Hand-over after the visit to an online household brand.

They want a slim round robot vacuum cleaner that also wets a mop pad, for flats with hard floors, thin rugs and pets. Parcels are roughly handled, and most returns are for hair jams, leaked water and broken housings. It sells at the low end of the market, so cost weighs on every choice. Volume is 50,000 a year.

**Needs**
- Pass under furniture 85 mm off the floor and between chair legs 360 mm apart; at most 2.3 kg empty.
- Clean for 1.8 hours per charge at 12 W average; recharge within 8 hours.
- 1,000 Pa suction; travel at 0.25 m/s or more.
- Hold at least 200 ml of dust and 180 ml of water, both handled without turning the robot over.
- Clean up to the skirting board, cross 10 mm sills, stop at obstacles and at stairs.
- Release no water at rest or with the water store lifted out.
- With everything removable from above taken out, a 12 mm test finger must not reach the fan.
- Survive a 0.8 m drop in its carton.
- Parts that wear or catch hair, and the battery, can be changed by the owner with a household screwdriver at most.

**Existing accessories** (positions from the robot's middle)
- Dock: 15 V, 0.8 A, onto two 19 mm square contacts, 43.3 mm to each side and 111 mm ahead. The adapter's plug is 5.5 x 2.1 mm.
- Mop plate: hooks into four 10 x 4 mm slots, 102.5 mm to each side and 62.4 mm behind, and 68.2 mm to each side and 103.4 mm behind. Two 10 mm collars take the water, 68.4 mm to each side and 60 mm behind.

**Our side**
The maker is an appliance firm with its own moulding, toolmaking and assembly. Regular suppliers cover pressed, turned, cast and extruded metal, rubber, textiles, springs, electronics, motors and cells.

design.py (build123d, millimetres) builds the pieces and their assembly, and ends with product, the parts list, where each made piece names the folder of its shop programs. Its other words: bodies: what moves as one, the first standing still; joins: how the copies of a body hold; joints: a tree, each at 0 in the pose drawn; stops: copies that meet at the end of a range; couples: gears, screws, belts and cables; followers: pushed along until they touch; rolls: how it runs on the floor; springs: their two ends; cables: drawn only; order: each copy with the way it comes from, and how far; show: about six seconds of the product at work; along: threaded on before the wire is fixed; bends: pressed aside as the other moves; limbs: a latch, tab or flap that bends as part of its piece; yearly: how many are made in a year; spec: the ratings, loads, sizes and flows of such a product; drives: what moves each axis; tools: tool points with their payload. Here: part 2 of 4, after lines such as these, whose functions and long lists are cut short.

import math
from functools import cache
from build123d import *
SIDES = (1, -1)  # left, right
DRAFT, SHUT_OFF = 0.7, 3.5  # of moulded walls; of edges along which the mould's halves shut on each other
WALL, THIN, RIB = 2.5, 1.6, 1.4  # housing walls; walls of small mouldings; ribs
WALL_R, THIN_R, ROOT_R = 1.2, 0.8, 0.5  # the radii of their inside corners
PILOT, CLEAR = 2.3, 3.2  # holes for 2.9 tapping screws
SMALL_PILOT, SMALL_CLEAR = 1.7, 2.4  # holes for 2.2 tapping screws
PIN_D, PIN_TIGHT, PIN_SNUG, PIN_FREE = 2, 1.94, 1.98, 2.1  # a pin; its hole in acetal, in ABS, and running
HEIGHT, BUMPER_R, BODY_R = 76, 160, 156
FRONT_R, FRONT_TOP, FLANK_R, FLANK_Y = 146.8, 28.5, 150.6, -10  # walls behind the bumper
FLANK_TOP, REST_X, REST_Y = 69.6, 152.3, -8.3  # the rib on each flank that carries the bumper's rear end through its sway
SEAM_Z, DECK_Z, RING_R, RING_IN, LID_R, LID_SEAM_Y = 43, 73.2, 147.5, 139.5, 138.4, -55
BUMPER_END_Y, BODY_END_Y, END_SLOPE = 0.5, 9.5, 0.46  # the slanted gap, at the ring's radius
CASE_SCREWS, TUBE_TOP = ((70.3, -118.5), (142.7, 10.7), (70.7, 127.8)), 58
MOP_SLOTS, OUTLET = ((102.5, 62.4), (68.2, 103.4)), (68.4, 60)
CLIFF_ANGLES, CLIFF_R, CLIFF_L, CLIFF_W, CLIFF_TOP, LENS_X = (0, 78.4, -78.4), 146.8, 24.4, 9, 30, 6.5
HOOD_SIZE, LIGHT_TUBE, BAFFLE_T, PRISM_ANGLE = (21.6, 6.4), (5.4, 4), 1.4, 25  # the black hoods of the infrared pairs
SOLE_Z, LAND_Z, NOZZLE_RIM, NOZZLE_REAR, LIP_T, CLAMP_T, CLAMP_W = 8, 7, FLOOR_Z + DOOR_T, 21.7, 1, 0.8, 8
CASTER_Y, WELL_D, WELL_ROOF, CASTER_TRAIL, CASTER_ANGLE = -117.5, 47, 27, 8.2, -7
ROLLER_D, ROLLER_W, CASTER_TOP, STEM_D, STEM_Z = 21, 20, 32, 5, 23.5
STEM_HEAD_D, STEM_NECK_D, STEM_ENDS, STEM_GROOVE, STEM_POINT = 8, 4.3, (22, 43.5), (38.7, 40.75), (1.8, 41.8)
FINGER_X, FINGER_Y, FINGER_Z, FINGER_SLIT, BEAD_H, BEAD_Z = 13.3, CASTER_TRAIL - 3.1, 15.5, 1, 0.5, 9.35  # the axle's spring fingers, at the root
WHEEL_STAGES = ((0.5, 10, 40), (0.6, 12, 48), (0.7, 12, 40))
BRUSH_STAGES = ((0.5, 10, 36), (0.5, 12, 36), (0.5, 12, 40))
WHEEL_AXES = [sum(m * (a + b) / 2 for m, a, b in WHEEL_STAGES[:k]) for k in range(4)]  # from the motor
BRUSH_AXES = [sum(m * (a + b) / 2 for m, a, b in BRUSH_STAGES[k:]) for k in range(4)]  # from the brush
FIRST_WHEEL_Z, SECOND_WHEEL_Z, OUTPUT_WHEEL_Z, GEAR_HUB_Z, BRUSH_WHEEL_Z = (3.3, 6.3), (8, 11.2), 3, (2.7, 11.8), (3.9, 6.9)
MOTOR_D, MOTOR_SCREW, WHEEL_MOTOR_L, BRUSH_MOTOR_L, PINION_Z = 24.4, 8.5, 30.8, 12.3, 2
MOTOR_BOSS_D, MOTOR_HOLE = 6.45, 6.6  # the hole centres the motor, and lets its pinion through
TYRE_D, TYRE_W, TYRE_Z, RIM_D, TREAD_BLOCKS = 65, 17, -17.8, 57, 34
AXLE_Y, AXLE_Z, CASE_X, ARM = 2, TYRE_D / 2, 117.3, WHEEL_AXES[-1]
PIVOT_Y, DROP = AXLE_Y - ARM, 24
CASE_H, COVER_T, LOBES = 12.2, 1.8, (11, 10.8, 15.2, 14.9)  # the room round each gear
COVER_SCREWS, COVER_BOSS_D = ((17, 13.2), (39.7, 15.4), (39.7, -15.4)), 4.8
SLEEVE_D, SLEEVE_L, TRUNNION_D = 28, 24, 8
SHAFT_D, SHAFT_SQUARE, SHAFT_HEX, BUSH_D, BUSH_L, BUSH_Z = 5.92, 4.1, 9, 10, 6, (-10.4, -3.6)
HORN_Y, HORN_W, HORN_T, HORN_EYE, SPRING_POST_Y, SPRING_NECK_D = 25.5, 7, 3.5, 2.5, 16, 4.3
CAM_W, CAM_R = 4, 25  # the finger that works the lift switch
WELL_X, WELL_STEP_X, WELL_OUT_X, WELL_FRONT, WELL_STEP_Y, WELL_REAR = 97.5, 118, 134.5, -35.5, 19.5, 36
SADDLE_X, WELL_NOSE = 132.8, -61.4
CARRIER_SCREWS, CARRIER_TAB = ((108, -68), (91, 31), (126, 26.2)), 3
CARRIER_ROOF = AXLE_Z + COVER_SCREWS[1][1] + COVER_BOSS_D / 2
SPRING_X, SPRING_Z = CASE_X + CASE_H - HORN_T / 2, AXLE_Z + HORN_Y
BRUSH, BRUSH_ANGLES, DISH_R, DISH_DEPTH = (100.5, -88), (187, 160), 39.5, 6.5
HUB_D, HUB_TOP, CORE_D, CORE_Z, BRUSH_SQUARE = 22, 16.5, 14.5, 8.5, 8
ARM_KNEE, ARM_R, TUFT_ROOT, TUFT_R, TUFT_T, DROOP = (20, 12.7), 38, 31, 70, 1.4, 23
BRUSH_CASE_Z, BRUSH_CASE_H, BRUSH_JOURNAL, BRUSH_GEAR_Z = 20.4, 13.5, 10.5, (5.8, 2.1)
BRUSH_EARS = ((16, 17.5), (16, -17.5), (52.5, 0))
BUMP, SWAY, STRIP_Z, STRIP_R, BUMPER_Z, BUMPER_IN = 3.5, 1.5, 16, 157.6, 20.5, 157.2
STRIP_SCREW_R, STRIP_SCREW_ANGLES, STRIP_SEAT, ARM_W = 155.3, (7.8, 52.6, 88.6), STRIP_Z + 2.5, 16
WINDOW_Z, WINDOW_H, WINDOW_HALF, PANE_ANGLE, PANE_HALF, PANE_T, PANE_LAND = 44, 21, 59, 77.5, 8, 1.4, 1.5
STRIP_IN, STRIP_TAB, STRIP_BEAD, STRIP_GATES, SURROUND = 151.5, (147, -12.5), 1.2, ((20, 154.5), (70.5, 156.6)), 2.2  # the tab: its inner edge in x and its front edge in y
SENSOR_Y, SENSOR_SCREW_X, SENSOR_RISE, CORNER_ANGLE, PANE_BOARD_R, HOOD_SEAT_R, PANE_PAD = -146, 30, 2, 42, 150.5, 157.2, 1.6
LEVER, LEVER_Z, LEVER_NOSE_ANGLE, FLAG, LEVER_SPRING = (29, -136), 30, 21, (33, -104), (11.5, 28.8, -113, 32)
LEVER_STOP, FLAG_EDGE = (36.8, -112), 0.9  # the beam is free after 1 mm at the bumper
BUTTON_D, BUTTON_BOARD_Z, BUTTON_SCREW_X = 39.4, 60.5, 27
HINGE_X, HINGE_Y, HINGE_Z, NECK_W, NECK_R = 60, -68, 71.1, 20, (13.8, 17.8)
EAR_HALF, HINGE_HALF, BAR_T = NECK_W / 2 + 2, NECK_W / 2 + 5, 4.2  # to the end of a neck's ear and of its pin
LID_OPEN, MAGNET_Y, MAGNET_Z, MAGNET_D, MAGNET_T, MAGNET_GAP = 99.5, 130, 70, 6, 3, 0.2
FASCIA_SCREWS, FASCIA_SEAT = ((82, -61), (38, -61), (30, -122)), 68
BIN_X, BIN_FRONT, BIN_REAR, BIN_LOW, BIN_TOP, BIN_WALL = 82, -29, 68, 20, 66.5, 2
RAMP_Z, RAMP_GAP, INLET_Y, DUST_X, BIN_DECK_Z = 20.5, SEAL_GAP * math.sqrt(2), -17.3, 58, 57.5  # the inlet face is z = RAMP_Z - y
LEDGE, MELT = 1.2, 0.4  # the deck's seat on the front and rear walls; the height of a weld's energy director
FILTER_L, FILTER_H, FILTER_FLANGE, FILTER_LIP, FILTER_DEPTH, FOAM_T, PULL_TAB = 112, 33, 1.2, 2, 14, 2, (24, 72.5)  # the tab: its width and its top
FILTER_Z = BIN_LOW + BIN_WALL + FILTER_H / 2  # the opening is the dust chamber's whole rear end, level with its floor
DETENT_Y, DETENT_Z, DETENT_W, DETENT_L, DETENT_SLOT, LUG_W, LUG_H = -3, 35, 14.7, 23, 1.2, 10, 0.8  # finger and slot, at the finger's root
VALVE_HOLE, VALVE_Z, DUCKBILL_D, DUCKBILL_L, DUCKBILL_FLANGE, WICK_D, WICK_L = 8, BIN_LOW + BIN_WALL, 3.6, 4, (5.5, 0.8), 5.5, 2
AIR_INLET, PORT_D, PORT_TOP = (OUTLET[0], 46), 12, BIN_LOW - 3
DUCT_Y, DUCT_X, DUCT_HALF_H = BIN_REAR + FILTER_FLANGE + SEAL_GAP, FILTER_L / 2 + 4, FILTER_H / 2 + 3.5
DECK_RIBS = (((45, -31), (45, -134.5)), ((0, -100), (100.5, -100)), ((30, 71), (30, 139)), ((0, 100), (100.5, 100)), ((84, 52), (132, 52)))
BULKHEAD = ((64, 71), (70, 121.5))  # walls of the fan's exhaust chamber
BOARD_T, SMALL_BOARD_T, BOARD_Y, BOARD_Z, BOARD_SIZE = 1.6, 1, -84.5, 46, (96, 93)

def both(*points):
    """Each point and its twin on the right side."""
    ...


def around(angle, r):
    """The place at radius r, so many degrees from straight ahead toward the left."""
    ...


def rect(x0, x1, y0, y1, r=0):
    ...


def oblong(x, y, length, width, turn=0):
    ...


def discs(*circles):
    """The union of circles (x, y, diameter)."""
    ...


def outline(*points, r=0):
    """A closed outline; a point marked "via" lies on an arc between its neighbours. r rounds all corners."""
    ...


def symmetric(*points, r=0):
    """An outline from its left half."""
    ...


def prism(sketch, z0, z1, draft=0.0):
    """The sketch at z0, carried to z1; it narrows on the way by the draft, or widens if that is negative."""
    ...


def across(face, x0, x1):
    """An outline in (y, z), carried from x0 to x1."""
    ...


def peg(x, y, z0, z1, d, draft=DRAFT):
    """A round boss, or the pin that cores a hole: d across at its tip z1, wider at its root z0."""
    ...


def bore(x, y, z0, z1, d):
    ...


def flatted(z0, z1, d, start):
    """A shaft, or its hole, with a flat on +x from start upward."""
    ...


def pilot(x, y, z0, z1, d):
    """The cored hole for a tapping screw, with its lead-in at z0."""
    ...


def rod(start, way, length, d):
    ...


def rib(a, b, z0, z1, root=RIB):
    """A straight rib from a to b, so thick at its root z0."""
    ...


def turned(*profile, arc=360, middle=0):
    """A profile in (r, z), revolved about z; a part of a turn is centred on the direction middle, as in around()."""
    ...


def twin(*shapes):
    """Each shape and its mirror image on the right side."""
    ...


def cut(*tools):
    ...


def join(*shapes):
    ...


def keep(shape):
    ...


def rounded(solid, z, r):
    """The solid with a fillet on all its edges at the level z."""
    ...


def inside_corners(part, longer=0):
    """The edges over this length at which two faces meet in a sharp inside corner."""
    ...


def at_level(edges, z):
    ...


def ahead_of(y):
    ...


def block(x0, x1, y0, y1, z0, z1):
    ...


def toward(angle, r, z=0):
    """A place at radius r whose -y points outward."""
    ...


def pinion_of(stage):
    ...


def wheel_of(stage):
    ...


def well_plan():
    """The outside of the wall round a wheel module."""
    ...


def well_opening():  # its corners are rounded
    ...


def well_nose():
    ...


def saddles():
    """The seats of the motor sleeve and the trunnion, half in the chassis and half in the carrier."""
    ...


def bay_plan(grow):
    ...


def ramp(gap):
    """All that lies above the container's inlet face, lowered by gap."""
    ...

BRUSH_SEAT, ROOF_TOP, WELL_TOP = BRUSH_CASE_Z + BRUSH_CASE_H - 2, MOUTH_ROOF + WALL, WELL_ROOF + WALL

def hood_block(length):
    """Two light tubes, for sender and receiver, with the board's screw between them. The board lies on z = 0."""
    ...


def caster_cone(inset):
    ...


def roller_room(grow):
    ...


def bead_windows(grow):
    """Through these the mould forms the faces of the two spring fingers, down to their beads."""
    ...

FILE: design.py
def make_caster_body():
    axle_z = ROLLER_D / 2
    slot = [(-1.7, SOLE_Z - 0.5), (BEAD_H - 1.5, BEAD_Z - 0.3), (BEAD_H - 1.5, BEAD_Z + 0.1), (-1.5, axle_z),  # each end of the axle snaps past the bead of a spring finger
            (0, axle_z + 1.5, "via"), (1.5, axle_z), (1.55, SOLE_Z + 0.6), (1.9, SOLE_Z - 0.5)]
    slit = rect(ROLLER_W / 2, FINGER_X + FINGER_SLIT, FINGER_Y - FINGER_SLIT, CASTER_TRAIL - 1) - rect(0, FINGER_X, FINGER_Y, 30)
    with BuildPart() as hollow:  # cored from above
        add(caster_cone(THIN))
        cut(roller_room(THIN), peg(0, 0, 5, 27, 11.8), block(-30, 30, -30, 30, 0, SOLE_Z + THIN), prism(rect(-30, 30, CASTER_TRAIL - 3.3, CASTER_TRAIL + 3.3), SOLE_Z, axle_z + 3.2, DRAFT))
        cut(prism(rect(-30, 30, FINGER_Y - FINGER_SLIT - THIN, CASTER_TRAIL + 1.2), SOLE_Z, FINGER_Z + THIN, DRAFT))
    with BuildPart() as p:
        add(caster_cone(0))
        cut(hollow.part)
        add(peg(0, 0, WELL_ROOF - 2, CASTER_TOP, 9.6))
        cut(rounded(roller_room(0), ROLLER_D + 1, THIN_R), peg(0, 0, 5, STEM_Z, 8.4), peg(0, 0, CASTER_TOP + 0.1, STEM_Z - 0.1, STEM_D + 0.1, 0.5))
        cut(across(outline(*[(CASTER_TRAIL + y, z, *via) for y, z, *via in slot]), -14.2, 14.2))
        cut(*twin(prism(slit, FINGER_Z, SOLE_Z - 1, -SHUT_OFF)), *bead_windows(0))
    return p.part


def make_caster_stem():
    r, head, (low, top), under = STEM_D / 2, STEM_HEAD_D / 2, STEM_ENDS, STEM_Z - 0.1
    with BuildPart() as p:
        add(turned((0, low), (head - 0.3, low), (head, low + 0.3), (head, under), (r, under), (r, STEM_POINT[1]), (STEM_POINT[0], top), (0, top)))
        cut(turned(*[(radius, z) for radius, zs in ((STEM_NECK_D / 2, STEM_GROOVE), (head, STEM_GROOVE[::-1])) for z in zs]))
    return p.part


def make_roller_core():
    w = ROLLER_W / 2
    return turned((1.57, 0), (1.67, -w - 0.6), (3.5, -w - 0.6), (3.6, -w + 1), (5.2, -w + 1), (5.4, 0), (5.2, w - 1), (3.6, w - 1), (3.5, w + 0.6), (1.67, w + 0.6))


def make_roller_tread():
    w = ROLLER_W / 2
    with BuildPart() as p:
        add(turned((3, -w), (8.4, -w), (ROLLER_D / 2, 0, "via"), (8.4, w), (3, w)))
        cut(make_roller_core())
    return p.part


# ---------------------------------------------------------------- wheel modules

def compound_gear(wheel, wheel_z, pinion, pinion_z, hub_z):
    """A wheel and a pinion in one, running on a 2 mm pin."""
    with BuildPart() as p:
        join(prism(wheel_of(wheel), *wheel_z), prism(pinion_of(pinion), *pinion_z))
        add(bore(0, 0, *hub_z, 4.2))
        cut(bore(0, 0, -1, 20, PIN_FREE))
    return p.part


def make_motor_pinion():
    with BuildPart() as p:
        add(prism(pinion_of(WHEEL_STAGES[0]), PINION_Z, PINION_Z + 4.5))
        cut(flatted(0, 10, PIN_TIGHT, 0))
    return p.part


def make_first_gear():
    return compound_gear(WHEEL_STAGES[0], FIRST_WHEEL_Z, WHEEL_STAGES[1], (FIRST_WHEEL_Z[1], 11.5), GEAR_HUB_Z)


def make_second_gear():
    return compound_gear(WHEEL_STAGES[1], SECOND_WHEEL_Z, WHEEL_STAGES[2], (2.9, SECOND_WHEEL_Z[0]), GEAR_HUB_Z)


def hexagon(flats):
    with BuildSketch() as s:
        RegularPolygon(flats / 2, 6, major_radius=False)
    return s.sketch


SHAFT_HEAD_Z, SHAFT_END_Z, HUB_FACE_Z, SHAFT_TAP = (4.9, 7.4), -14.6, BUSH_Z[0] - 0.2, (5, 6.5)


def make_output_gear():
    with BuildPart() as p:
        add(prism(wheel_of(WHEEL_STAGES[2]), OUTPUT_WHEEL_Z, SHAFT_HEAD_Z[1]))
        cut(turned((7, 5), (10.8, 5), (10.9, 8), (6.9, 8)))
        add(bore(0, 0, BUSH_Z[1] + BUSH_L + 0.1, 4, 10))
        cut(bore(0, 0, 0, 10, SHAFT_D - 0.09), prism(hexagon(SHAFT_HEX - 0.09), SHAFT_HEAD_Z[0], 10))
    return p.part


def make_wheel_shaft():
    with BuildPart() as p:
        with BuildSketch(Plane.XY.offset(SHAFT_HEAD_Z[0])):
            add(hexagon(SHAFT_HEX))
        extrude(amount=SHAFT_HEAD_Z[1] - SHAFT_HEAD_Z[0])
        join(bore(0, 0, HUB_FACE_Z, SHAFT_HEAD_Z[0], SHAFT_D), block(-SHAFT_SQUARE / 2, SHAFT_SQUARE / 2, -SHAFT_SQUARE / 2, SHAFT_SQUARE / 2, SHAFT_END_Z, HUB_FACE_Z))
        cut(Pos(0, 0, SHAFT_END_Z) * turned((0, 0), (1.25, 0), (1.25, SHAFT_TAP[0]), (1.025, SHAFT_TAP[0]), (1.025, SHAFT_TAP[1]), (0, SHAFT_TAP[1] + 0.6)))  # M2.5
    return p.part


def lobes(grow):
    return discs(*[(x, 0, 2 * (r + grow)) for x, r in zip(WHEEL_AXES, LOBES)])


def case_plan(grow):
    return lobes(grow) + discs(*[(x, y, COVER_BOSS_D) for x, y in COVER_SCREWS])


@cache
def make_left_gear_case():
    """The gear case is the suspension arm too: it swings on the motor's sleeve and on the cover's trunnion."""
    horn_z, bush_top = CASE_H - HORN_T, BUSH_Z[1] + BUSH_L
    with BuildPart() as p:
        join(prism(case_plan(1.7), 0, THIN), prism(case_plan(1.7), THIN, CASE_H, 1), bore(0, 0, 0, THIN, SLEEVE_D + 0.5))
        join(prism(rect(-HORN_W / 2, HORN_W / 2, LOBES[0], SLEEVE_D / 2 + 0.8), 0, horn_z + 0.5, 0.55), prism(rect(-HORN_W / 2, HORN_W / 2, LOBES[0], HORN_Y + 3.5, 1.5), horn_z, CASE_H, 0.55))
        add(Rot(0, 0, DROP) * prism(rect(-CAM_W / 2, CAM_W / 2, LOBES[0], CAM_R, 1), 0, HORN_T, 0.55))  # upright when the wheel hangs
        cut(rounded(prism(lobes(0), THIN, CASE_H + 1, -0.9), THIN, THIN_R), *[bore(0, s * MOTOR_SCREW, THIN, 4, 4.3) for s in SIDES])  # with seats for the motor's screws
        join(turned((MOTOR_D / 2 + 0.1, 0), (SLEEVE_D / 2 + 0.25, 0), (SLEEVE_D / 2, -SLEEVE_L), (MOTOR_D / 2 + 0.35, -SLEEVE_L)),
             peg(ARM, 0, THIN / 2, BUSH_Z[0], 13.6, 1), peg(ARM, 0, THIN / 2, bush_top, 13.6),
             Pos(ARM, 0) * turned((14.8, 0.5), (16.1, 0.5), (16, -3), (14.9, -3)),  # labyrinth against hair
             *[peg(x, 0, THIN / 2, 2.6, 4.4) for x in WHEEL_AXES[1:3]])
        fillet(at_level(inside_corners(p.part, 20), 0), ROOT_R)
        cut(Pos(ARM, 0) * turned((0, BUSH_Z[0] - 1), (BUSH_D / 2 + 0.5, BUSH_Z[0] - 0.2), (BUSH_D / 2, BUSH_Z[0] + 0.6), (BUSH_D / 2 - 0.05, BUSH_Z[0] + BUSH_L), (3.8, BUSH_Z[0] + BUSH_L), (3.8, BUSH_Z[1]),
                                 (BUSH_D / 2 - 0.05, BUSH_Z[1]), (BUSH_D / 2, bush_top - 0.6), (BUSH_D / 2 + 0.5, bush_top + 0.2), (0, bush_top + 1)),
            bore(0, 0, -1, 3, MOTOR_HOLE), *[bore(0, s * MOTOR_SCREW, -1, 3, 2.2) for s in SIDES], peg(0, HORN_Y, CASE_H, horn_z, HORN_EYE),
            *[bore(x, 0, 0.6, 4, PIN_SNUG) for x in WHEEL_AXES[1:3]], *[pilot(x, y, CASE_H, 2, SMALL_PILOT) for x, y in COVER_SCREWS])
    return p.part


@cache
def make_left_gear_cover():
    top, thrust = CASE_H + COVER_T, SADDLE_X - CASE_X - 0.2
    with BuildPart() as p:
        add(prism(case_plan(1.5), CASE_H, top))
        add(prism(lobes(0.08) - lobes(-1), CASE_H - 0.7, CASE_H + 0.5))  # spigot
        join(peg(0, 0, top - 1, thrust, TRUNNION_D + 3), peg(0, 0, top, thrust + 4, TRUNNION_D), *[peg(x, 0, CASE_H - 0.3, thrust, 4.6) for x in WHEEL_AXES[1:3]],
             peg(ARM, 0, top - 1, SHAFT_HEAD_Z[1] + 0.3, 4))  # keeps the shaft in
        cut(peg(0, 0, CASE_H - 1, thrust + 2.4, 4.6), *[pilot(x, 0, CASE_H - 0.3, 14.7, PIN_D + 0.04) for x in WHEEL_AXES[1:3]], *[bore(x, y, 0, 20, SMALL_CLEAR) for x, y in COVER_SCREWS])
    return p.part


def mirrored(piece, plane):
    with BuildPart() as p:
        add(piece)
        mirror(about=plane, mode=Mode.REPLACE)
    return p.part


def make_right_gear_case():
    return mirrored(make_left_gear_case(), Plane.XZ)


def make_right_gear_cover():
    return mirrored(make_left_gear_cover(), Plane.XZ)


@cache
def make_wheel_hub():
    z0, z1, r, mid = TYRE_Z, TYRE_Z + TYRE_W, RIM_D / 2, TYRE_Z + TYRE_W / 2
    web, half = z0 + 1.8, SHAFT_SQUARE / 2 + 0.05
    with BuildPart() as p:
        add(turned((1.35, SHAFT_END_Z), (1.35, SHAFT_END_Z - 1.1), (2.9, SHAFT_END_Z - 1.1), (2.95, z0), (r - 0.1, z0), (r, mid - 1.5), (r + 0.8, mid - 1.4), (r + 0.8, mid + 1.4), (r, mid + 1.5), (r - 0.1, z1),
                   (r - 1.8, z1), (r - 2, web), (18.6, web), (18.4, z1 - 0.4), (17.2, z1 - 0.4), (17, web), (5.2, web), (5.1, HUB_FACE_Z), (1.35, HUB_FACE_Z)))
        fillet(at_level(p.edges(), web), THIN_R)
        join(*[Rot(0, 0, 60 * k) * prism(rect(4.6, r - 1, -0.65, 0.65), web - 0.5, HUB_FACE_Z - 1.5, DRAFT) for k in range(6)])
        fillet(at_level(p.edges(Select.NEW), web), ROOT_R)
        cut(block(-half, half, -half, half, SHAFT_END_Z, 0))
    return p.part


def make_tyre():
    z0, z1, r, mid = TYRE_Z, TYRE_Z + TYRE_W, TYRE_D / 2, TYRE_Z + TYRE_W / 2
    with BuildPart() as p:
        add(turned((RIM_D / 2 - 0.5, z0), (r - 1, z0), (r - 0.3, z0 + 0.8), (r, mid - 1.3), (r - 0.5, mid - 1), (r - 0.5, mid + 1), (r, mid + 1.3), (r - 0.3, z1 - 0.8), (r - 1, z1), (RIM_D / 2 - 0.5, z1)))
        cut(make_wheel_hub())
        groove = outline((r - 1.3, -0.6), (r + 0.5, -1.1), (r + 0.5, 1.1), (r - 1.3, 0.6))
        cut(*[Rot(0, 0, 360 * (k + row / 2 + 0.25) / TREAD_BLOCKS) * prism(groove, *span) for row, span in enumerate([(z0 - 1, mid - 0.9), (mid + 0.9, z1 + 1)]) for k in range(TREAD_BLOCKS)])
    return p.part


HORN_STOP_Y = PIVOT_Y + (CARRIER_ROOF + THIN - AXLE_Z) * math.tan(math.radians(DROP)) + HORN_W / 2 / math.cos(math.radians(DROP))
LIFT_SWITCH = (CASE_X - 3.7, PIVOT_Y + CAM_W / 2 + 6, CARRIER_ROOF + THIN)  # the cam presses it in the last 4 mm of the wheel's 20 mm drop


def hood(inset):
    """The arch over the tyre."""
    r, top = TYRE_D / 2 + 3.6 - inset, CARRIER_ROOF - 1 - inset
    lean = lambda x0, x1: Plane.XZ * prism(outline((x0, AXLE_Z - 1), (x1, AXLE_Z - 1), (x1 - 0.4, 72), (x0 + 0.4, 72)), -50, 50)
    with BuildPart() as p:
        add(rod((90, AXLE_Y, AXLE_Z), (1, 0, 0), 35, 2 * r))
        keep(lean(WELL_X - 1.4 + inset, WELL_STEP_X + 1.35 - inset))
        fillet(p.edges().filter_by(GeomType.ELLIPSE), THIN_R + THIN - inset)
        cut(block(0, 200, -60, 60, 0, top))
    return p.part


@cache
def make_left_wheel_carrier():
    top = CARRIER_ROOF + THIN
    with BuildPart() as p:
        add(prism(well_plan(), AXLE_Z, top, DRAFT))
        join(peg(SPRING_X, SPRING_POST_Y, top - 1, SPRING_Z - 0.6, 6), peg(SPRING_X, SPRING_POST_Y, top, SPRING_Z + 3.2, SPRING_NECK_D))  # the spring's hook lies round the post's neck
        join(hood(0), *[bore(LIFT_SWITCH[0] + s * 3.25, LIFT_SWITCH[1], top - 1, top + 3, 1.94) for s in SIDES],
             *[prism(oblong(x + dx / 2, y + dy / 2, 11, 7, turn), AXLE_Z, AXLE_Z + CARRIER_TAB) for (x, y), (dx, dy, turn) in zip(CARRIER_SCREWS, [(0, 4, 90), (4, 0, 0), (0, -4, 90)])])
        fillet(at_level(inside_corners(p.part, 15), top).filter_by_position(Axis.X, WELL_X, WELL_OUT_X), ROOT_R)
        cut(*[rounded(prism(plan, AXLE_Z - 1, CARRIER_ROOF, draft), CARRIER_ROOF, THIN_R) for plan, draft in ((well_opening(), DRAFT), (well_nose(), 0.55))])
        cut(hood(THIN), *saddles(), block(SPRING_X - HORN_T / 2 - 0.8, SPRING_X + HORN_T / 2 + 0.8, PIVOT_Y - HORN_W / 2 - 0.6, HORN_STOP_Y, CARRIER_ROOF - 1, top + 1),
            block(CASE_X - 1.2, CASE_X + HORN_T + 0.8, PIVOT_Y - CAM_R / 2, PIVOT_Y + CAM_W / 2 + 0.6, CARRIER_ROOF - 1, top + 1))
        cut(*[bore(x, y, AXLE_Z - 1, AXLE_Z + CARRIER_TAB + 1, CLEAR) for x, y in CARRIER_SCREWS], pilot(SPRING_X, SPRING_POST_Y, SPRING_Z + 3.2, CARRIER_ROOF + 1, SMALL_PILOT))
    return p.part


def make_right_wheel_carrier():
    return mirrored(make_left_wheel_carrier(), Plane.YZ)


SPRING_ENDS = (PIVOT_Y + HORN_EYE / 2, SPRING_POST_Y + SPRING_NECK_D / 2)  # where its hooks bear
WHEEL_SPRING_D, WHEEL_SPRING_L = 6, SPRING_ENDS[1] - SPRING_ENDS[0]
LEVER_SPRING_D, LEVER_SPRING_L = 5, LEVER_SPRING[1] - LEVER_SPRING[0] - 0.05
WHEEL_SPRING_WIRE, LEVER_SPRING_WIRE = 0.7, 0.4


def coil(outer, wire, length):
    """A ring or tube; for a spring, the room that its coils take."""
    with BuildPart() as p:
        with BuildSketch():
            Circle(outer / 2)
            Circle(outer / 2 - wire, mode=Mode.SUBTRACT)
        extrude(amount=length)
    return p.part


def make_wheel_spring():  # it pulls, hooked in the horn's eye and round the post's neck; drawn as a tube from hook to hook
    return coil(WHEEL_SPRING_D, WHEEL_SPRING_WIRE, WHEEL_SPRING_L)


def make_lever_spring():  # it pushes, between the lever's spigot and the end of its trough
    return coil(LEVER_SPRING_D, LEVER_SPRING_WIRE, LEVER_SPRING_L)


# ---------------------------------------------------------------- side brushes

def brush_room(grow):
    return rect(-11 - grow, BRUSH_AXES[0] + 8 + grow, -11 - grow, 11 + grow, 5 + grow) & oblong(24, 0, 70 + 2 * grow, 22 + 2 * grow)


def brush_ears():
    return [oblong(x, y * 0.85, 12.3, 7, 90) if y else oblong(x - 3, y, 13, 7) for x, y in BRUSH_EARS]


def make_brush_case():
    top = BRUSH_CASE_H
    with BuildPart() as p:
        join(prism(brush_room(1.6), top, 0, DRAFT), *[prism(ear, top - 2, top) for ear in brush_ears()], peg(0, 0, 1, -2.2, 14))
        cut(rounded(prism(brush_room(0), top + 0.1, 2, DRAFT), 2, THIN_R))
        add(peg(BRUSH_AXES[1], 0, 1, BRUSH_GEAR_Z[0] - 0.1, 4.3))
        cut(peg(0, 0, 2.1, -2.3, BRUSH_JOURNAL + 0.15), peg(BRUSH_AXES[1], 0, BRUSH_GEAR_Z[0], 0.6, PIN_TIGHT, 0.5), bore(BRUSH_AXES[2], 0, 0.6, 8, PIN_TIGHT), *[bore(x, y, 0, 20, CLEAR) for x, y in BRUSH_EARS])
    return p.part


def make_brush_cover():
    z0, z1, motor = BRUSH_CASE_H, BRUSH_CASE_H + THIN, BRUSH_AXES[0]
    with BuildPart() as p:
        add(prism(brush_room(1.6) + brush_ears() + discs((motor, 0, MOTOR_D + 0.4)), z0, z1))
        join(peg(0, 0, z0 + 1, 5.8, 6.8), peg(0, 0, 6, 2.5, 4.7), peg(BRUSH_AXES[2], 0, z0 + 1, BRUSH_GEAR_Z[1] + 7.3, 4.3), peg(BRUSH_AXES[1], 0, z0 + 1, BRUSH_GEAR_Z[0] + 7.3, 4.3))
        add(peg(BRUSH_AXES[2], 0, z0 + 1, z1 + 1, 4.3))  # caps one gear pin; the motor covers the other
        cut(peg(0, 0, z1 + 1, 3.7, 2.2), bore(BRUSH_AXES[1], 0, 0, 20, PIN_D + 0.04), peg(BRUSH_AXES[2], 0, BRUSH_GEAR_Z[1] + 7, z1 - 0.3, PIN_D + 0.02, 0.5), bore(motor, 0, 0, 20, MOTOR_HOLE),
            *[bore(motor, s * MOTOR_SCREW, 0, 20, 2.2) for s in SIDES], *[bore(x, y, 0, 20, CLEAR) for x, y in BRUSH_EARS])
    return p.part


def make_brush_gear():
    return compound_gear(BRUSH_STAGES[0], BRUSH_WHEEL_Z, BRUSH_STAGES[1], (0, BRUSH_WHEEL_Z[0]), (1, 7.2))


def square(flats):
    return rect(-flats / 2, flats / 2, -flats / 2, flats / 2, 1.1)


CATCH_Z, PRONG_GAP, PRONG_ROOT = (11.6, 13.1), 5, 17


def make_brush_shaft():
    """The output gear with its journal, in the gear case's coordinates. Its square is slit into two barbed prongs, whose ramps let the brush go at about 25 N."""
    z, half, (low, high), tip = lambda height: height - BRUSH_CASE_Z, BRUSH_SQUARE / 2, CATCH_Z, CORE_Z + 1.4
    barb = across(outline(*[(half + dy, z(h)) for dy, h in ((1, high + 0.1), (-0.4, high + 0.1), (-0.4, low), (0, low - 0.5), (0, tip + 1), (-0.55, tip), (1, tip))]), -6, 6)
    with BuildPart() as p:
        join(prism(wheel_of(BRUSH_STAGES[2]), BRUSH_GEAR_Z[1], BRUSH_GEAR_Z[1] + 3.5), peg(0, 0, 3, z(HUB_TOP), BRUSH_JOURNAL - 0.1, 0.5))
        add(prism(square(BRUSH_SQUARE), z(HUB_TOP), z(tip)))
        cut(barb, barb.mirror(Plane.XZ), block(-6, 6, -PRONG_GAP / 2, PRONG_GAP / 2, z(CORE_Z), z(PRONG_ROOT)), peg(0, 0, 6, z(PRONG_ROOT + 1.6), 4.8))
    return p.part


def catch_windows():
    """The openings through which the mould forms the undersides of the four catches."""
    return [Rot(0, 0, 90 * k) * block(-2.4, 2.4, BRUSH_SQUARE / 2 - 0.45, BRUSH_SQUARE / 2 + 1.2, CORE_Z - 1, CATCH_Z[0]) for k in range(4)]


@cache
def make_brush_core():
    half = BRUSH_SQUARE / 2
    with BuildPart() as p:
        add(turned((0, CORE_Z), (CORE_D / 2 - 0.4, CORE_Z), (CORE_D / 2, CORE_Z + 0.5), (CORE_D / 2, CORE_Z + 3), (CORE_D / 2 + 0.7, CORE_Z + 3), (CORE_D / 2 + 0.7, CORE_Z + 4.5), (CORE_D / 2, CORE_Z + 4.5), (CORE_D / 2 - 0.1, HUB_TOP), (0, HUB_TOP)))
        cut(prism(square(BRUSH_SQUARE + 0.06), CORE_Z + 1.2, HUB_TOP + 1, -0.55))
        join(*[Rot(0, 0, 90 * k) * across(outline((half - 0.35, CATCH_Z[0]), (half + 0.3, CATCH_Z[0]), (half + 0.3, CATCH_Z[1]), (half - 0.35, CATCH_Z[0] + 0.5)), -2, 2) for k in range(4)])
        cut(*catch_windows())
    return p.part


def arm_z(r):
    return ARM_KNEE[1] - (r - ARM_KNEE[0]) * math.tan(math.radians(DROOP))


TUFT_SEATS = [Rot(0, 0, 120 * k) for k in range(3)]


def make_tuft(bent=True):  # a bundle of bristles as four strands, drawn as it lies at work
    """Straight, it would reach 9 mm below the floor, which bends it until its end lies flat."""
    a, held, lying = math.radians(DROOP), ARM_R + 1, TUFT_T / 2 + 0.05
    r = (arm_z(held) - lying) / (1 - math.cos(a))
    along = lambda x, d: (x + d * math.sin(a), arm_z(x) + d * math.cos(a))
    bow = lambda angle, d: (held + r * math.sin(a) - (r - d) * math.sin(angle), lying + r - (r - d) * math.cos(angle))
    edge = lambda d: [along(TUFT_ROOT, d), *([bow(a, d), (*bow(a / 2, d), "via"), bow(0, d), (TUFT_R, lying + d)] if bent else [along(TUFT_R, d)])]
    with BuildPart() as p:
        add(Plane.XZ * prism(outline(*edge(TUFT_T / 2), *edge(-TUFT_T / 2)[::-1]), -4, 4))
        keep(prism(outline((0, -1.8), (held, -1.8), (TUFT_R, -3.2), (TUFT_R, 3.2), (held, 1.8), (0, 1.8)), -20, 20))
        cut(*[prism(outline((TUFT_R - 14, y * 0.8), (TUFT_R + 1, y - 0.2), (TUFT_R + 1, y + 0.2)), -20, 20) for y in (-1.6, 0, 1.6)])
    return p.part


def make_brush_arms():
    knee, z = ARM_KNEE
    side = outline((9, z + 2.2), (knee - 3, z + 1.95, "via"), (knee + 4, arm_z(knee + 4) + 1.6), (ARM_R, arm_z(ARM_R) + 1.6), (ARM_R, arm_z(ARM_R) - 1.6), (knee + 4, arm_z(knee + 4) - 1.6), (knee - 3, z - 1.05, "via"), (9, z - 0.8))
    with BuildPart() as p:
        add(turned((CORE_D / 2 - 1, CORE_Z + 1.5), (HUB_D / 2 - 1.6, CORE_Z + 1.5), (HUB_D / 2 - 0.5, CORE_Z + 2, "via"), (HUB_D / 2, CORE_Z + 3.1), (HUB_D / 2 - 0.1, HUB_TOP), (CORE_D / 2 - 1, HUB_TOP)))
        join(*[Rot(0, 0, 120 * k) * (Plane.XZ * prism(side, -2.8, 2.8)) for k in range(3)])
        cut(*[seat * block(ARM_R - 1, ARM_R + 1, -1.9, 1.9, 0, HUB_TOP) for seat in TUFT_SEATS])  # cheeks beside the bristles
        cut(make_brush_core(), *[seat * make_tuft() for seat in TUFT_SEATS])
    return p.part


FELT_D, FELT_T = 18, 1


def make_felt_washer():
    return coil(FELT_D, (FELT_D - BRUSH_JOURNAL + 0.3) / 2, FELT_T)


# ---------------------------------------------------------------- bumper

def bumper_r(z):
    """The radius of the bumper's face above its band."""
    return BUMPER_R - 0.4 - (z - BUMPER_Z) * 0.012


def window(half, middle, inset):
    """A round-ended window through the bumper's wall."""
    r, span = WINDOW_H / 2 - inset, half - math.degrees(WINDOW_H / 2 / BUMPER_R)
    with BuildPart() as p:
        add(turned((150, WINDOW_Z - r), (165, WINDOW_Z - r), (165, WINDOW_Z + r), (150, WINDOW_Z + r), arc=2 * span - 1, middle=middle))
        for s in SIDES:
            angle = middle + s * span
            way = s * 90 if abs(angle) > PANE_ANGLE else angle  # a side window's rear end lies along the mould's slide
            add(Pos(*around(angle, BUMPER_R - 2.2), WINDOW_Z) * Rot(90, 0, 0) * Rot(0, way, 0) * prism(oblong(-2 * s, 0, 2 * r + 4, 2 * r), -5, 5))
    return p.part


def skin(depth, proud):
    return turned(*[(bumper_r(z) + d, z) for z, d in [(30, -depth), (30, proud), (60, proud), (60, -depth)]])


WINDOWS = [(WINDOW_HALF, 0), (PANE_HALF, PANE_ANGLE), (PANE_HALF, -PANE_ANGLE)]
STRIP_SCREWS = [around(angle, STRIP_SCREW_R) for angle in STRIP_SCREW_ANGLES]
BUMPER_INSIDE = [(BUMPER_IN, BUMPER_Z), (BUMPER_IN - 0.6, 67), (155.9, 68.6, "via"), (154.3, 69.5), (RING_R + 0.7, 70.6)]


@cache
def make_bumper():
    x, y = CASE_SCREWS[0]
    with BuildSketch() as eye:  # its V centres the bumper, and turns a push from the side into one on the levers
        add(Pos(x, y) * outline((0, 0), (-SWAY, -2), (-SWAY, 0.2 - BUMP), (SWAY, 0.2 - BUMP), (SWAY, -2)))
        offset(amount=3.35)
    with BuildPart() as arm:  # slides round the top shell's boss
        add(prism(rect(x - ARM_W / 2, x + ARM_W / 2, -150, y + 7, 4), TUBE_TOP, TUBE_TOP + 2.2))
        keep(bore(0, 0, 0, 80, 2 * BUMPER_IN + 0.6))
        cut(prism(eye.sketch, 0, 80))
    with BuildPart() as column:  # the rear boss runs up to the flange, so that it needs no lifter
        add(peg(*STRIP_SCREWS[-1], 72, BUMPER_Z, 4.6, 0.55))
        keep(turned((150, BUMPER_Z), (158.4, BUMPER_Z), (157.8, 68.5), (155, 70.8), (150, 71)))
    with BuildPart() as rebates:
        join(*[window(*w, 0) for w in WINDOWS])
        keep(skin(PANE_T, 2))
    with BuildPart() as surrounds:
        join(*[window(*w, -SURROUND) for w in WINDOWS])
        keep(skin(0.3, 2))
    lead_in = [(BUMPER_IN - 1, BUMPER_Z), (BUMPER_IN + 0.7, BUMPER_Z), (BUMPER_IN - 1, BUMPER_Z + 4)]  # for the levers' noses
    with BuildPart() as p:
        add(turned(*BUMPER_INSIDE, (RING_R + 0.7, 72.7), (155, 71.7), (157.9, 70.3, "via"), (bumper_r(67.5), 67.5), (bumper_r(BUMPER_Z), BUMPER_Z), arc=190))
        add(turned((BUMPER_R - 1, BUMPER_Z), (BUMPER_R, BUMPER_Z), (BUMPER_R - 0.1, 28), (BUMPER_R - 1, 28.6), arc=173))
        keep(ahead_of(BUMPER_END_Y))
        join(*twin(arm.part, column.part), *[peg(x, y, BUMPER_Z + 7.5, BUMPER_Z, 4.8) for x, y in both(*STRIP_SCREWS[:-1])])
        cut(surrounds.part, *[turned(*lead_in, arc=8, middle=s * LEVER_NOSE_ANGLE) for s in SIDES])
        cut(rebates.part)
        cut(*twin(prism(outline((145, -30), (RING_R + SWAY + 0.3, -13), (RING_R + SWAY + 0.3, 10), (140, 10)), 69, 80)))  # room to sway
        cut(*[window(*w, PANE_LAND) for w in WINDOWS], *[pilot(x, y, BUMPER_Z, BUMPER_Z + 6.2, SMALL_PILOT) for x, y in both(*STRIP_SCREWS)])
    return p.part


PANE_INSIDE = bumper_r(WINDOW_Z) - PANE_T - PANE_PAD

def pane(half, seats, bosses=()):
    """A dark window that looks along -y. Behind it: a seat for a sensor hood at each of these angles, and bosses for a board."""
    upright, (x, z) = Plane.XZ, [size / 2 for size in HOOD_SIZE]
    back, edge = PANE_INSIDE + PANE_PAD, WINDOW_H / 2 - PANE_LAND - 0.3
    pad = turned(*[(back + dr, WINDOW_Z + dz) for dr, dz in ((0.3, -edge), (0.3, edge), (-PANE_PAD, edge - 2.2), (-PANE_PAD, 2.2 - edge))], arc=2 * half - 7)  # stiffens the pane
    notch = lambda angle: toward(angle, HOOD_SEAT_R) * prism(symmetric((x, 0), (x + 2 * math.tan(math.radians(abs(angle) + 3)), 2)), WINDOW_Z - z, WINDOW_Z + z)
    with BuildPart() as p:
        add(window(half, 0, 0.15))
        keep(skin(PANE_T, 0))
        add(pad)
        cut(*map(notch, seats))
        for boss in bosses:
            add(upright * peg(boss, WINDOW_Z, math.sqrt((PANE_INSIDE + 1) ** 2 - boss**2), -SENSOR_Y, 4.4))
            cut(upright * pilot(boss, WINDOW_Z, -SENSOR_Y, 6.5 - SENSOR_Y, SMALL_PILOT))
    return p.part


def make_front_window():
    return pane(WINDOW_HALF, (-CORNER_ANGLE, CORNER_ANGLE), (-SENSOR_SCREW_X, SENSOR_SCREW_X))


def make_side_window():
    return pane(PANE_HALF, (0,))


def make_sensor_hood():  # its tubes end on the pane, so that the pane's own reflection misses the receiver
    return hood_block(HOOD_SEAT_R - PANE_BOARD_R)


def make_front_hood():
    """Light tubes for the two front pairs, and a wall between the two dock receivers, so that each looks to its own side. The board lies on z = 0."""
    (x, y), (u, v), deep = [size / 2 for size in HOOD_SIZE], [size / 2 for size in LIGHT_TUBE], 12
    end, cell = SENSOR_SCREW_X + x, SENSOR_SCREW_X - x
    with BuildPart() as p:
        join(prism(rect(-end, end, -y, y, 0.5), 0, deep, DRAFT), prism(rect(-cell - 0.6, cell + 0.6, -5.2, 5.2, 1), 0, deep, DRAFT))
        keep(rod((0, -10, SENSOR_Y), (0, 1, 0), 20, 2 * PANE_INSIDE - 0.1))
        cut(*twin(prism(rect(BAFFLE_T / 2, cell - 0.6, -4, 4, 0.3), 0, deep, DRAFT), peg(SENSOR_SCREW_X, 0, deep, 0, 4.6),
                  *[prism(rect(SENSOR_SCREW_X + s * LENS_X - u, SENSOR_SCREW_X + s * LENS_X + u, -v, v, 0.3), 0, deep, DRAFT) for s in SIDES]))
    return p.part


def strip_opening(grow):
    """The plan of all that lies inside the strip's inner edge."""
    notch = outline((0, 0), around(64 - grow / 2.7, 200), around(90, 200)) & discs((0, 0, 2 * (STRIP_IN + 2.9 + grow)))  # clears the cliff sensor's housing
    room = discs((0, 0, 2 * (STRIP_IN + grow)), (BRUSH[0], BRUSH[1] - BUMP, 35 + 2 * grow)) + notch + rect(-1, CLIFF_L / 2 + SWAY + 0.6 + grow, -152.6 - grow, -140)
    return room - rect(STRIP_TAB[0] + grow, 170, STRIP_TAB[1] + grow, 30)


@cache
def make_left_bumper_strip():
    top, edge = STRIP_Z + 1.7, STRIP_TAB[0] - 2
    with BuildPart() as bead:
        add(prism(strip_opening(STRIP_BEAD), STRIP_Z - 0.5, STRIP_Z + 0.5))
        keep(turned((edge, 10), (STRIP_R, 10), (STRIP_R, top), (edge, top), arc=100, middle=45))
    with BuildPart() as p:
        add(turned((edge, STRIP_Z), (STRIP_R, STRIP_Z), (BUMPER_R, BUMPER_Z - 1), (BUMPER_R, BUMPER_Z), (STRIP_R + 0.6, BUMPER_Z), (STRIP_R - 0.1, top), (edge, top), arc=100, middle=45))
        add(bead.part)
        cut(prism(strip_opening(0), 10, 25))
        keep(ahead_of(BUMPER_END_Y))
        with BuildPart(mode=Mode.PRIVATE) as bosses:
            join(*[peg(x, y, STRIP_Z + 1, BUMPER_Z, 6.6) for x, y in STRIP_SCREWS])
            keep(turned((0, STRIP_Z), (STRIP_R - 0.5, STRIP_Z), (BUMPER_R - 0.5, BUMPER_Z - 1), (BUMPER_R - 0.5, 25), (0, 25)))
        add(bosses.part)
        cut(block(-30, 0.15, -170, -140, 10, 25), *[bore(x, y, 10, STRIP_SEAT, 4.5) for x, y in STRIP_SCREWS], *[bore(x, y, 10, 25, SMALL_CLEAR) for x, y in STRIP_SCREWS],
            *[peg(*around(angle, r), STRIP_Z - 0.1, STRIP_Z + 0.3, 1.2, 45) for angle, r in STRIP_GATES])
    return p.part


def make_right_bumper_strip():
    with BuildPart() as p:
        add(mirrored(make_left_bumper_strip(), Plane.YZ))
        cut(block(-5, 0, -STRIP_R + 0.5, -154.3, 10, STRIP_Z + 0.4))  # pocket beside the seam
    return p.part


def link(a, b, width):
    with BuildSketch() as s:
        SlotCenterPoint(((a[0] + b[0]) / 2, (a[1] + b[1]) / 2), b, width)
    return s.sketch


@cache
def make_left_bumper_lever():
    _, seat, spring_y, spring_z = LEVER_SPRING
    nose = around(LEVER_NOSE_ANGLE, BUMPER_IN - 0.17 - 3)
    with BuildPart() as p:
        add(prism(link(LEVER, nose, 6) + link(LEVER, FLAG, 5) + discs((*LEVER, 10)), LEVER_Z, LEVER_Z + 3))
        join(prism(rect(seat, seat + 3.4, spring_y - 2.8, spring_y + 2.8), LEVER_Z, spring_z + 2.8), prism(rect(FLAG[0] - 2.4, FLAG[0] + FLAG_EDGE, FLAG[1] - 0.9, FLAG[1] + 0.9), LEVER_Z + 2, BOARD_Z - 5, DRAFT))
        add(rod((seat + 1, spring_y, spring_z), (-1, 0, 0), 3.5, 3.4))
        cut(bore(*LEVER, 0, 40, 6.15), turned((BUMPER_IN - 1.3, LEVER_Z + 3.1), (BUMPER_IN + 0.4, LEVER_Z + 1.9), (BUMPER_IN + 0.4, LEVER_Z + 3.1), arc=10, middle=LEVER_NOSE_ANGLE))  # lead-in for the bumper
    return p.part


def make_right_bumper_lever():
    return mirrored(make_left_bumper_lever(), Plane.YZ)


# ---------------------------------------------------------------- top

DECK_UNDER = DECK_Z - WALL
RING_TOP, TONGUE_HALF = ((RING_R - 0.1, 74.6), (143.5, 75.6, "via"), (RING_IN + 0.05, HEIGHT - 0.1)), 12


def tub_side(z):
    return BIN_X - (BIN_TOP - z) * math.tan(math.radians(DRAFT))


def side_profile(points, width):
    """An outline in (x, z), so wide about the detent's place."""
    return Pos(0, DETENT_Y) * (Plane.XZ * prism(outline(*points), -width / 2, width / 2))


BAY_Z, CREST_X, CREST_Z = ROOF_TOP + 2, tub_side(DETENT_Z) + 0.1, DETENT_Z + LUG_H - 0.05  # the crest of a finger's tooth


def bay_windows(grow):
    """The window for the fan's duct, and the slots beside the two spring fingers. They widen toward the wall's free edge."""
    flared = lambda x0, x1, y0, y1, top: prism(rect(x0 - grow, x1 + grow, y0 - grow, y1 + grow), top + grow, BAY_Z - 1, -SHUT_OFF)
    slot, duct, root, lintel = DETENT_W / 2 + DETENT_SLOT / 2, DUCT_X + 0.7, CREST_Z + DETENT_L, FILTER_Z + DUCT_HALF_H + 1
    return [flared(-duct, duct, BIN_REAR + 2.5, 78, lintel),
            *twin(*[flared(BIN_X + 0.8, BIN_X + 5, y - DETENT_SLOT / 2, y + DETENT_SLOT / 2, root) for y in (DETENT_Y - slot, DETENT_Y + slot)])]


@cache
def make_top_shell():
    skirt, under, bay_z = 143, RING_R - 2.2, BAY_Z
    tooth = side_profile([(CREST_X + 1.3, CREST_Z - 1.3), (CREST_X, CREST_Z), (CREST_X, CREST_Z + 0.5), (CREST_X + 1.3, CREST_Z + 3), (CREST_X + 2, CREST_Z + 3), (CREST_X + 2, CREST_Z - 1.3)], LUG_W)
    with BuildPart() as rear:
        add(turned((BODY_R - WALL, SEAM_Z), (BODY_R, SEAM_Z), (BODY_R - 0.4, 68), (154.5, 70.8, "via"), (152, 72.1), (RING_R + 0.7, 72.7), (RING_R + 0.7, 72.2), (under + 1, 72.2), (under + 1, 70.4), (151, 69.8), (152.6, 68.9, "via"), (BODY_R - WALL - 0.4, 67.3)))
        with BuildPart(mode=Mode.PRIVATE) as ends:
            add(turned((FLANK_R - 1, SEAM_Z), (BODY_R - 1, SEAM_Z), (BODY_R - 1.4, 68), (151.5, 71), (under + 1, 71), (under + 1, 68.5), (FLANK_R - 1.4, 68.5)))
            keep(ahead_of(BODY_END_Y + WALL))
        add(ends.part)
        cut(ahead_of(BODY_END_Y))
        fillet(inside_corners(rear.part, 20).filter_by_position(Axis.Z, SEAM_Z, 65), WALL_R)
    with BuildPart() as flank:
        add(turned((FLANK_R - 1.9, SEAM_Z), (FLANK_R, SEAM_Z), (FLANK_R - 0.35, FLANK_TOP), (under + 0.1, FLANK_TOP), (under + 0.15, 67.6), (FLANK_R - 2.25, 67.6)))
        fillet(inside_corners(flank.part), WALL_R)
        keep(ahead_of(BODY_END_Y + 1.5))
        cut(across(outline((-170, 40), (FLANK_Y + 0.6, 40), (FLANK_Y + 0.1, 80), (-170, 80)), -170, 170))
        join(*twin(rib((FLANK_R - 1.5, REST_Y), (REST_X, REST_Y), SEAM_Z, FLANK_TOP, THIN)))
    with BuildPart() as neck:  # closes the groove under the ring, but where the bumper's flange slides in
        add(turned((under + 0.06, 69), (RING_R + 0.05, 69), (RING_R, 73.2), (under, 73.2)))
        cut(block(-170, 170, -170, FLANK_Y + 0.3, 0, 90))
    with BuildPart() as bulkhead:
        join(rib(*BULKHEAD, DECK_UNDER + 0.3, SEAM_Z + 0.2, 2), prism(link(*BULKHEAD, 6), DECK_UNDER + 0.03, DECK_UNDER + 0.3))
        fillet(inside_corners(bulkhead.part), THIN_R)
    with BuildPart() as stay:  # holds the container back against the duct's seal
        add(across(outline((BIN_FRONT - 1.8, bay_z), (BIN_FRONT + 0.4, bay_z), (BIN_FRONT - 0.05, 63), (BIN_FRONT - 1.8, 70)), 66, 74))
        keep(prism(rect(68.8, 71.2, -40, 0), bay_z, 71, DRAFT))
    with BuildPart() as p:
        add(turned((0, DECK_UNDER), (skirt - 2, DECK_UNDER), (skirt - 1.9, 66), (skirt - 0.1, 66), (skirt, 73), (RING_R, 73), *RING_TOP, (RING_IN, DECK_Z), (0, DECK_Z)))
        # Bin bay, hinge seats, bulkheads, bosses and locating ribs
        join(prism(bay_plan(2.5), bay_z, DECK_Z - 1, -DRAFT),
             *[prism(rect(x - HINGE_HALF - 2, x + HINGE_HALF + 2, y - BAR_T - 2.6, y + 4), DECK_UNDER + 0.3, HINGE_Z - 4.2, DRAFT) for x, y in both((HINGE_X, HINGE_Y))])
        fillet(at_level(inside_corners(p.part), DECK_UNDER), WALL_R)
        join(rear.part, flank.part, neck.part, *twin(bulkhead.part))
        join(prism(rect(-17.5, 17.5, skirt - 1, 153), 70.8, 68.4, DRAFT), prism(rect(-17.5, 17.5, skirt - 1, under + 0.5), 73.1, 70.8),
             *[peg(x, y, DECK_Z - 0.1 - 2 * (y < 0), TUBE_TOP, 6.4) for x, y in both(*CASE_SCREWS)],
             *[prism(rect(x - 6, x + 6, y - 0.8, y + 0.8), DECK_UNDER + 0.3, TUBE_TOP + 2.5, DRAFT) for x, y in both(CASE_SCREWS[0])],
             *[peg(x, y, DECK_UNDER + 0.3, FASCIA_SEAT - THIN, 8.6) for x, y in both(*FASCIA_SCREWS)],
             *[peg(s * BUTTON_SCREW_X, LID_SEAM_Y, DECK_UNDER + 0.3, BUTTON_BOARD_Z + SMALL_BOARD_T, 4.6) for s in SIDES],
             peg(0, MAGNET_Y, DECK_UNDER + 0.3, MAGNET_Z - 1.6, 13), peg(0, MAGNET_Y, DECK_UNDER, MAGNET_Z - MAGNET_T - 1.6, 9),
             *twin(*[rib((a[0] - 0.5 * (a[0] == 0), a[1]), b, DECK_UNDER + 0.3, 66.5) for a, b in DECK_RIBS]),
             *[toward(s * angle, BODY_R - WALL) * prism(rect(-0.9, 0.9, -1, 3), 70, SEAM_Z, 0.55) for s in SIDES for angle in (102, 135, 170)],
             *[toward(s * angle, BODY_R - WALL) * prism(rect(-0.6, 0.6, 0.3, 2.6), SEAM_Z + 1, SEAM_Z - 3, 2) for s in SIDES for angle in (102, 135, 170)])
        cut(prism(bay_plan(0.6), bay_z - 0.1, 80, -DRAFT), bore(0, LID_SEAM_Y, 60, 80, BUTTON_D + 0.4),
            *[pilot(x, y, TUBE_TOP, DECK_Z - 2 * (y < 0), PILOT) for x, y in both(*CASE_SCREWS)],
            *[peg(x, y, 80, FASCIA_SEAT, 5.4) for x, y in both(*FASCIA_SCREWS)], *[bore(x, y, 60, 80, SMALL_CLEAR) for x, y in both(*FASCIA_SCREWS)],
            *[pilot(s * BUTTON_SCREW_X, LID_SEAM_Y, BUTTON_BOARD_Z + SMALL_BOARD_T, DECK_UNDER, SMALL_PILOT) for s in SIDES],
            *twin(block(HINGE_X - EAR_HALF - 0.3, HINGE_X + EAR_HALF + 0.3, HINGE_Y - BAR_T - 0.6, HINGE_Y + NECK_R[1] + 0.8, 60, 80),
                  across(outline((HINGE_Y - 2.1, HINGE_Z), (HINGE_Y, HINGE_Z - 2.1, "via"), (HINGE_Y + 2.1, HINGE_Z), (HINGE_Y + 2.2, 80), (HINGE_Y - 2.2, 80)), HINGE_X - HINGE_HALF - 0.3, HINGE_X + HINGE_HALF + 0.3)))
        cut(peg(0, MAGNET_Y, 80, MAGNET_Z - MAGNET_GAP, 10), bore(0, MAGNET_Y, MAGNET_Z - MAGNET_GAP - MAGNET_T, 80, MAGNET_D + 0.1))
        join(*twin(stay.part, tooth))
        # The bay's lead-in, and a spring finger in each side wall; together they hold the container down with 13 N
        cut(prism(bay_plan(0.9), DECK_Z - 2, DECK_Z + 0.1, -35), *bay_windows(0), *twin(block(BIN_X - 2, BIN_X + 6, DETENT_Y - DETENT_W / 2, DETENT_Y + DETENT_W / 2, bay_z - 1, CREST_Z - 1.3)))
        cut(prism(oblong(0, 148.7, 31, 5.8), 70.4, 80, -3), block(-TONGUE_HALF - 0.4, TONGUE_HALF + 0.4, LID_R - 2, 148, DECK_Z, 80))  # finger recess
    return p.part


def top_plate(y0, y1):
    """A part of the round top, with its share of the button's hole."""
    with BuildPart() as p:
        add(turned((0, DECK_Z), (LID_R, DECK_Z), (LID_R, HEIGHT - 0.4), (LID_R - 0.4, HEIGHT), (0, HEIGHT)))
        keep(block(-150, 150, y0, y1, 0, 90))
        cut(bore(0, LID_SEAM_Y, 60, 80, BUTTON_D + 0.8))
    return p.part


def make_fascia():
    with BuildPart() as p:
        add(top_plate(-150, LID_SEAM_Y - 0.6))
        join(*[peg(x, y, DECK_Z + 1, FASCIA_SEAT, 4.8) for x, y in both(*FASCIA_SCREWS)])
        cut(*[pilot(x, y, FASCIA_SEAT, DECK_Z + 0.5, SMALL_PILOT) for x, y in both(*FASCIA_SCREWS)])
    return p.part


def make_lid():
    """It opens past upright, until the bars of its swan necks meet the fascia's edge; a pair of magnets holds it shut."""
    edge, (r0, r1) = LID_SEAM_Y + 0.4 - HINGE_Y, NECK_R
    on = lambda r, y: (y, -math.sqrt(r * r - y * y))
    side = outline((edge, 3), on(r0, edge), (*on(r0, 9), "via"), on(r0, 0), (-0.17, 0), (-BAR_T, 0), on(r1, 0.2 - BAR_T), (*on(r1, 11), "via"), (r1, 0), (r1 + 0.05, 3))
    with BuildPart() as neck:
        add(across(side, -NECK_W, NECK_W))
        keep(prism(rect(-NECK_W / 2, NECK_W / 2, -20, 20), 3, -20, SHUT_OFF))
        add(across(outline((-0.25, -2.4), (-0.25, 1.7), (-2, 1.7), (0.1 - BAR_T, 0), (0.1 - BAR_T, -2.4)), -EAR_HALF, EAR_HALF))
        join(*twin(rod((NECK_W / 2 + 0.1, 0, 0), (1, 0, 0), HINGE_HALF - NECK_W / 2 - 0.1, 4)))
    with BuildPart() as tongue:  # the ring's piece over the finger recess lifts with the lid
        add(turned((LID_R - 1, DECK_Z), (RING_R, DECK_Z), *RING_TOP, (RING_IN, HEIGHT - 0.9), (LID_R - 1, HEIGHT - 0.9), arc=20, middle=180))
        keep(block(-TONGUE_HALF, TONGUE_HALF, 0, 160, 0, 80))
    with BuildPart() as p:
        join(top_plate(LID_SEAM_Y + 0.4, 150), tongue.part)
        join(*twin(Pos(HINGE_X, HINGE_Y, HINGE_Z) * neck.part), peg(0, MAGNET_Y, DECK_Z + 0.5, MAGNET_Z, 8.6))
        cut(bore(0, MAGNET_Y, 60, MAGNET_Z + MAGNET_T, MAGNET_D + 0.1))
    return p.part


TACT_H, TACT_TRAVEL, BUTTON_PLAY = 5, 0.25, 0.3


def make_button():
    """It rests on the switch, with play under the deck. Two ears keep it from turning, and two legs take a hard push to the board's screws."""
    r, board, top = BUTTON_D / 2, BUTTON_BOARD_Z + SMALL_BOARD_T, DECK_UNDER - BUTTON_PLAY
    tip, under = board + TACT_H, top - 1.4
    with BuildPart() as p:
        add(turned((0, HEIGHT), (r - 0.5, HEIGHT), (r - 0.06, HEIGHT - 0.5), (r, top), (r + 1.6, top), (r + 1.6, under), (r - 1.5, under), (r - 1.6, HEIGHT - 1.8), (1.7, HEIGHT - 1.8), (1.5, tip), (0, tip)))
        fillet(at_level(inside_corners(p.part, 20), HEIGHT - 1.8), THIN_R)
        join(*twin(prism(oblong(BUTTON_SCREW_X - 4, 0, 16.4, 8.4) - discs((0, 0, BUTTON_D), (BUTTON_SCREW_X, 0, 5.4)), under, top),
                   prism(rect(r - 1.2, r + 1, -2.5, 2.5), under + 0.5, board + TACT_TRAVEL + 0.45, 1)))
    return p.part


# ---------------------------------------------------------------- container

FILTER = Pos(0, BIN_REAR, FILTER_Z) * Rot(-90, 0, 0)  # its z points out of the container's rear face
INLET = Pos(0, INLET_Y, RAMP_Z - INLET_Y) * Rot(135, 0, 0)  # its z points out of the inlet face, its y up the slope
INLET_SEAL, DUCT_SEAL = ((82, 27.6), (72, 19)), ((FILTER_L + 6, FILTER_H + 4), (FILTER_L - 3, FILTER_H - 3))
FLAP_SIZE, FLAP_T, FLAP_ROOT = (76, 22), 0.075, 8  # the fan bends it 10 mm open with 100 Pa
FLAP = INLET * Pos(0, 2.5, -BIN_WALL - FLAP_T)
VALVES = [*both(OUTLET), AIR_INLET]
DECK_SEAT = (DUST_X + 0.8, BIN_FRONT + BIN_WALL + 0.8, BIN_REAR - BIN_WALL - 0.5)  # the middle line of the deck's weld: sides, front, rear


@cache
def tub_body(inset):
    i = inset
    with BuildPart() as p:
        add(prism(rect(-BIN_X + i, BIN_X - i, BIN_FRONT + i, BIN_REAR + 0.9 - i * 1.3, 4.5 - i), BIN_TOP + 0.2 * bool(i), BIN_LOW - 1, DRAFT))
        keep(ramp(-i * math.sqrt(2)))
        keep(across(outline((-40, ROOF_TOP + i), (27.5 + i, ROOF_TOP + i), (28 + i, BIN_LOW + i), (BIN_REAR, BIN_LOW + i), (BIN_REAR, 80), (-40, 80)), -100, 100))
    return p.part


def filter_plan(grow):
    return rect(-FILTER_L / 2 - grow, FILTER_L / 2 + grow, -FILTER_H / 2 - grow, FILTER_H / 2 + grow, max(2 + grow, 0.5))


def make_container_tub():
    """Dust in the middle; water at both sides and in a flat chamber over the deck, which is welded to a ledge all round the dust chamber."""
    (_, front, rear), side, foot = DECK_SEAT, tub_side(DETENT_Z), tub_side(BIN_LOW)
    lug = side_profile([(side - 0.5, DETENT_Z - 5), (side + LUG_H, DETENT_Z - 1), (side + LUG_H, DETENT_Z), (side - 0.5, DETENT_Z + LUG_H + 0.5)], LUG_W)
    lead_in = Plane.XZ * prism(outline((foot - 2.5, BIN_LOW - 1), (foot + 1, BIN_LOW - 1), (foot + 1, BIN_LOW + 2.5)), -100, 100)
    with BuildPart() as p:
        add(tub_body(0))
        cut(tub_body(BIN_WALL))
        with BuildPart(mode=Mode.PRIVATE) as walls:
            add(prism(rect(-DUST_X - 1.9, DUST_X + 1.9, -40, 80), BIN_LOW, BIN_DECK_Z, 0.55))
            cut(prism(rect(-DUST_X, DUST_X, front + LEDGE / 2 - 0.1, rear - LEDGE / 2 + 0.1), BIN_DECK_Z, BIN_LOW - 1, 0.55))
            keep(tub_body(BIN_WALL / 2))
        add(walls.part)
        fillet(inside_corners(p.part).filter_by_position(Axis.Z, BIN_LOW, BIN_DECK_Z - 1), BIN_WALL / 2)
        join(*twin(lug))
        cut(prism(oblong(0, INLET_Y, 68, 11), 20, 55), FILTER * prism(filter_plan(0), -3.6, 1), *[bore(x, y, 10, 25, VALVE_HOLE) for x, y in VALVES], *twin(lead_in))
    return p.part


def director(plan, z):
    """The ridge that an ultrasonic weld melts, round the line plan(0), with its tip at z. It is drawn unmelted"""
    with BuildPart() as p:
        add(prism(plan(0.4), z + MELT, z, 37))
        cut(prism(plan(-0.4), z + MELT, z, -37))
    return p.part


def make_container_deck():
    x, front, rear = DECK_SEAT
    plan = lambda grow: rect(-x - grow, x + grow, front - grow, rear + grow, max(0.9 + grow, 0.5))
    with BuildPart() as p:
        add(prism(plan(0.55), BIN_DECK_Z + BIN_WALL, BIN_DECK_Z + MELT))
        join(director(plan, BIN_DECK_Z), prism(plan(-1.3), BIN_DECK_Z + 1, BIN_DECK_Z))
        join(*twin(prism(rect(DUST_X - 1.3, DUST_X - 0.1, BIN_FRONT + 6, BIN_REAR - FILTER_DEPTH - 2), BIN_DECK_Z + 0.5, BIN_DECK_Z - 2, DRAFT)))  # locating ribs
    return p.part
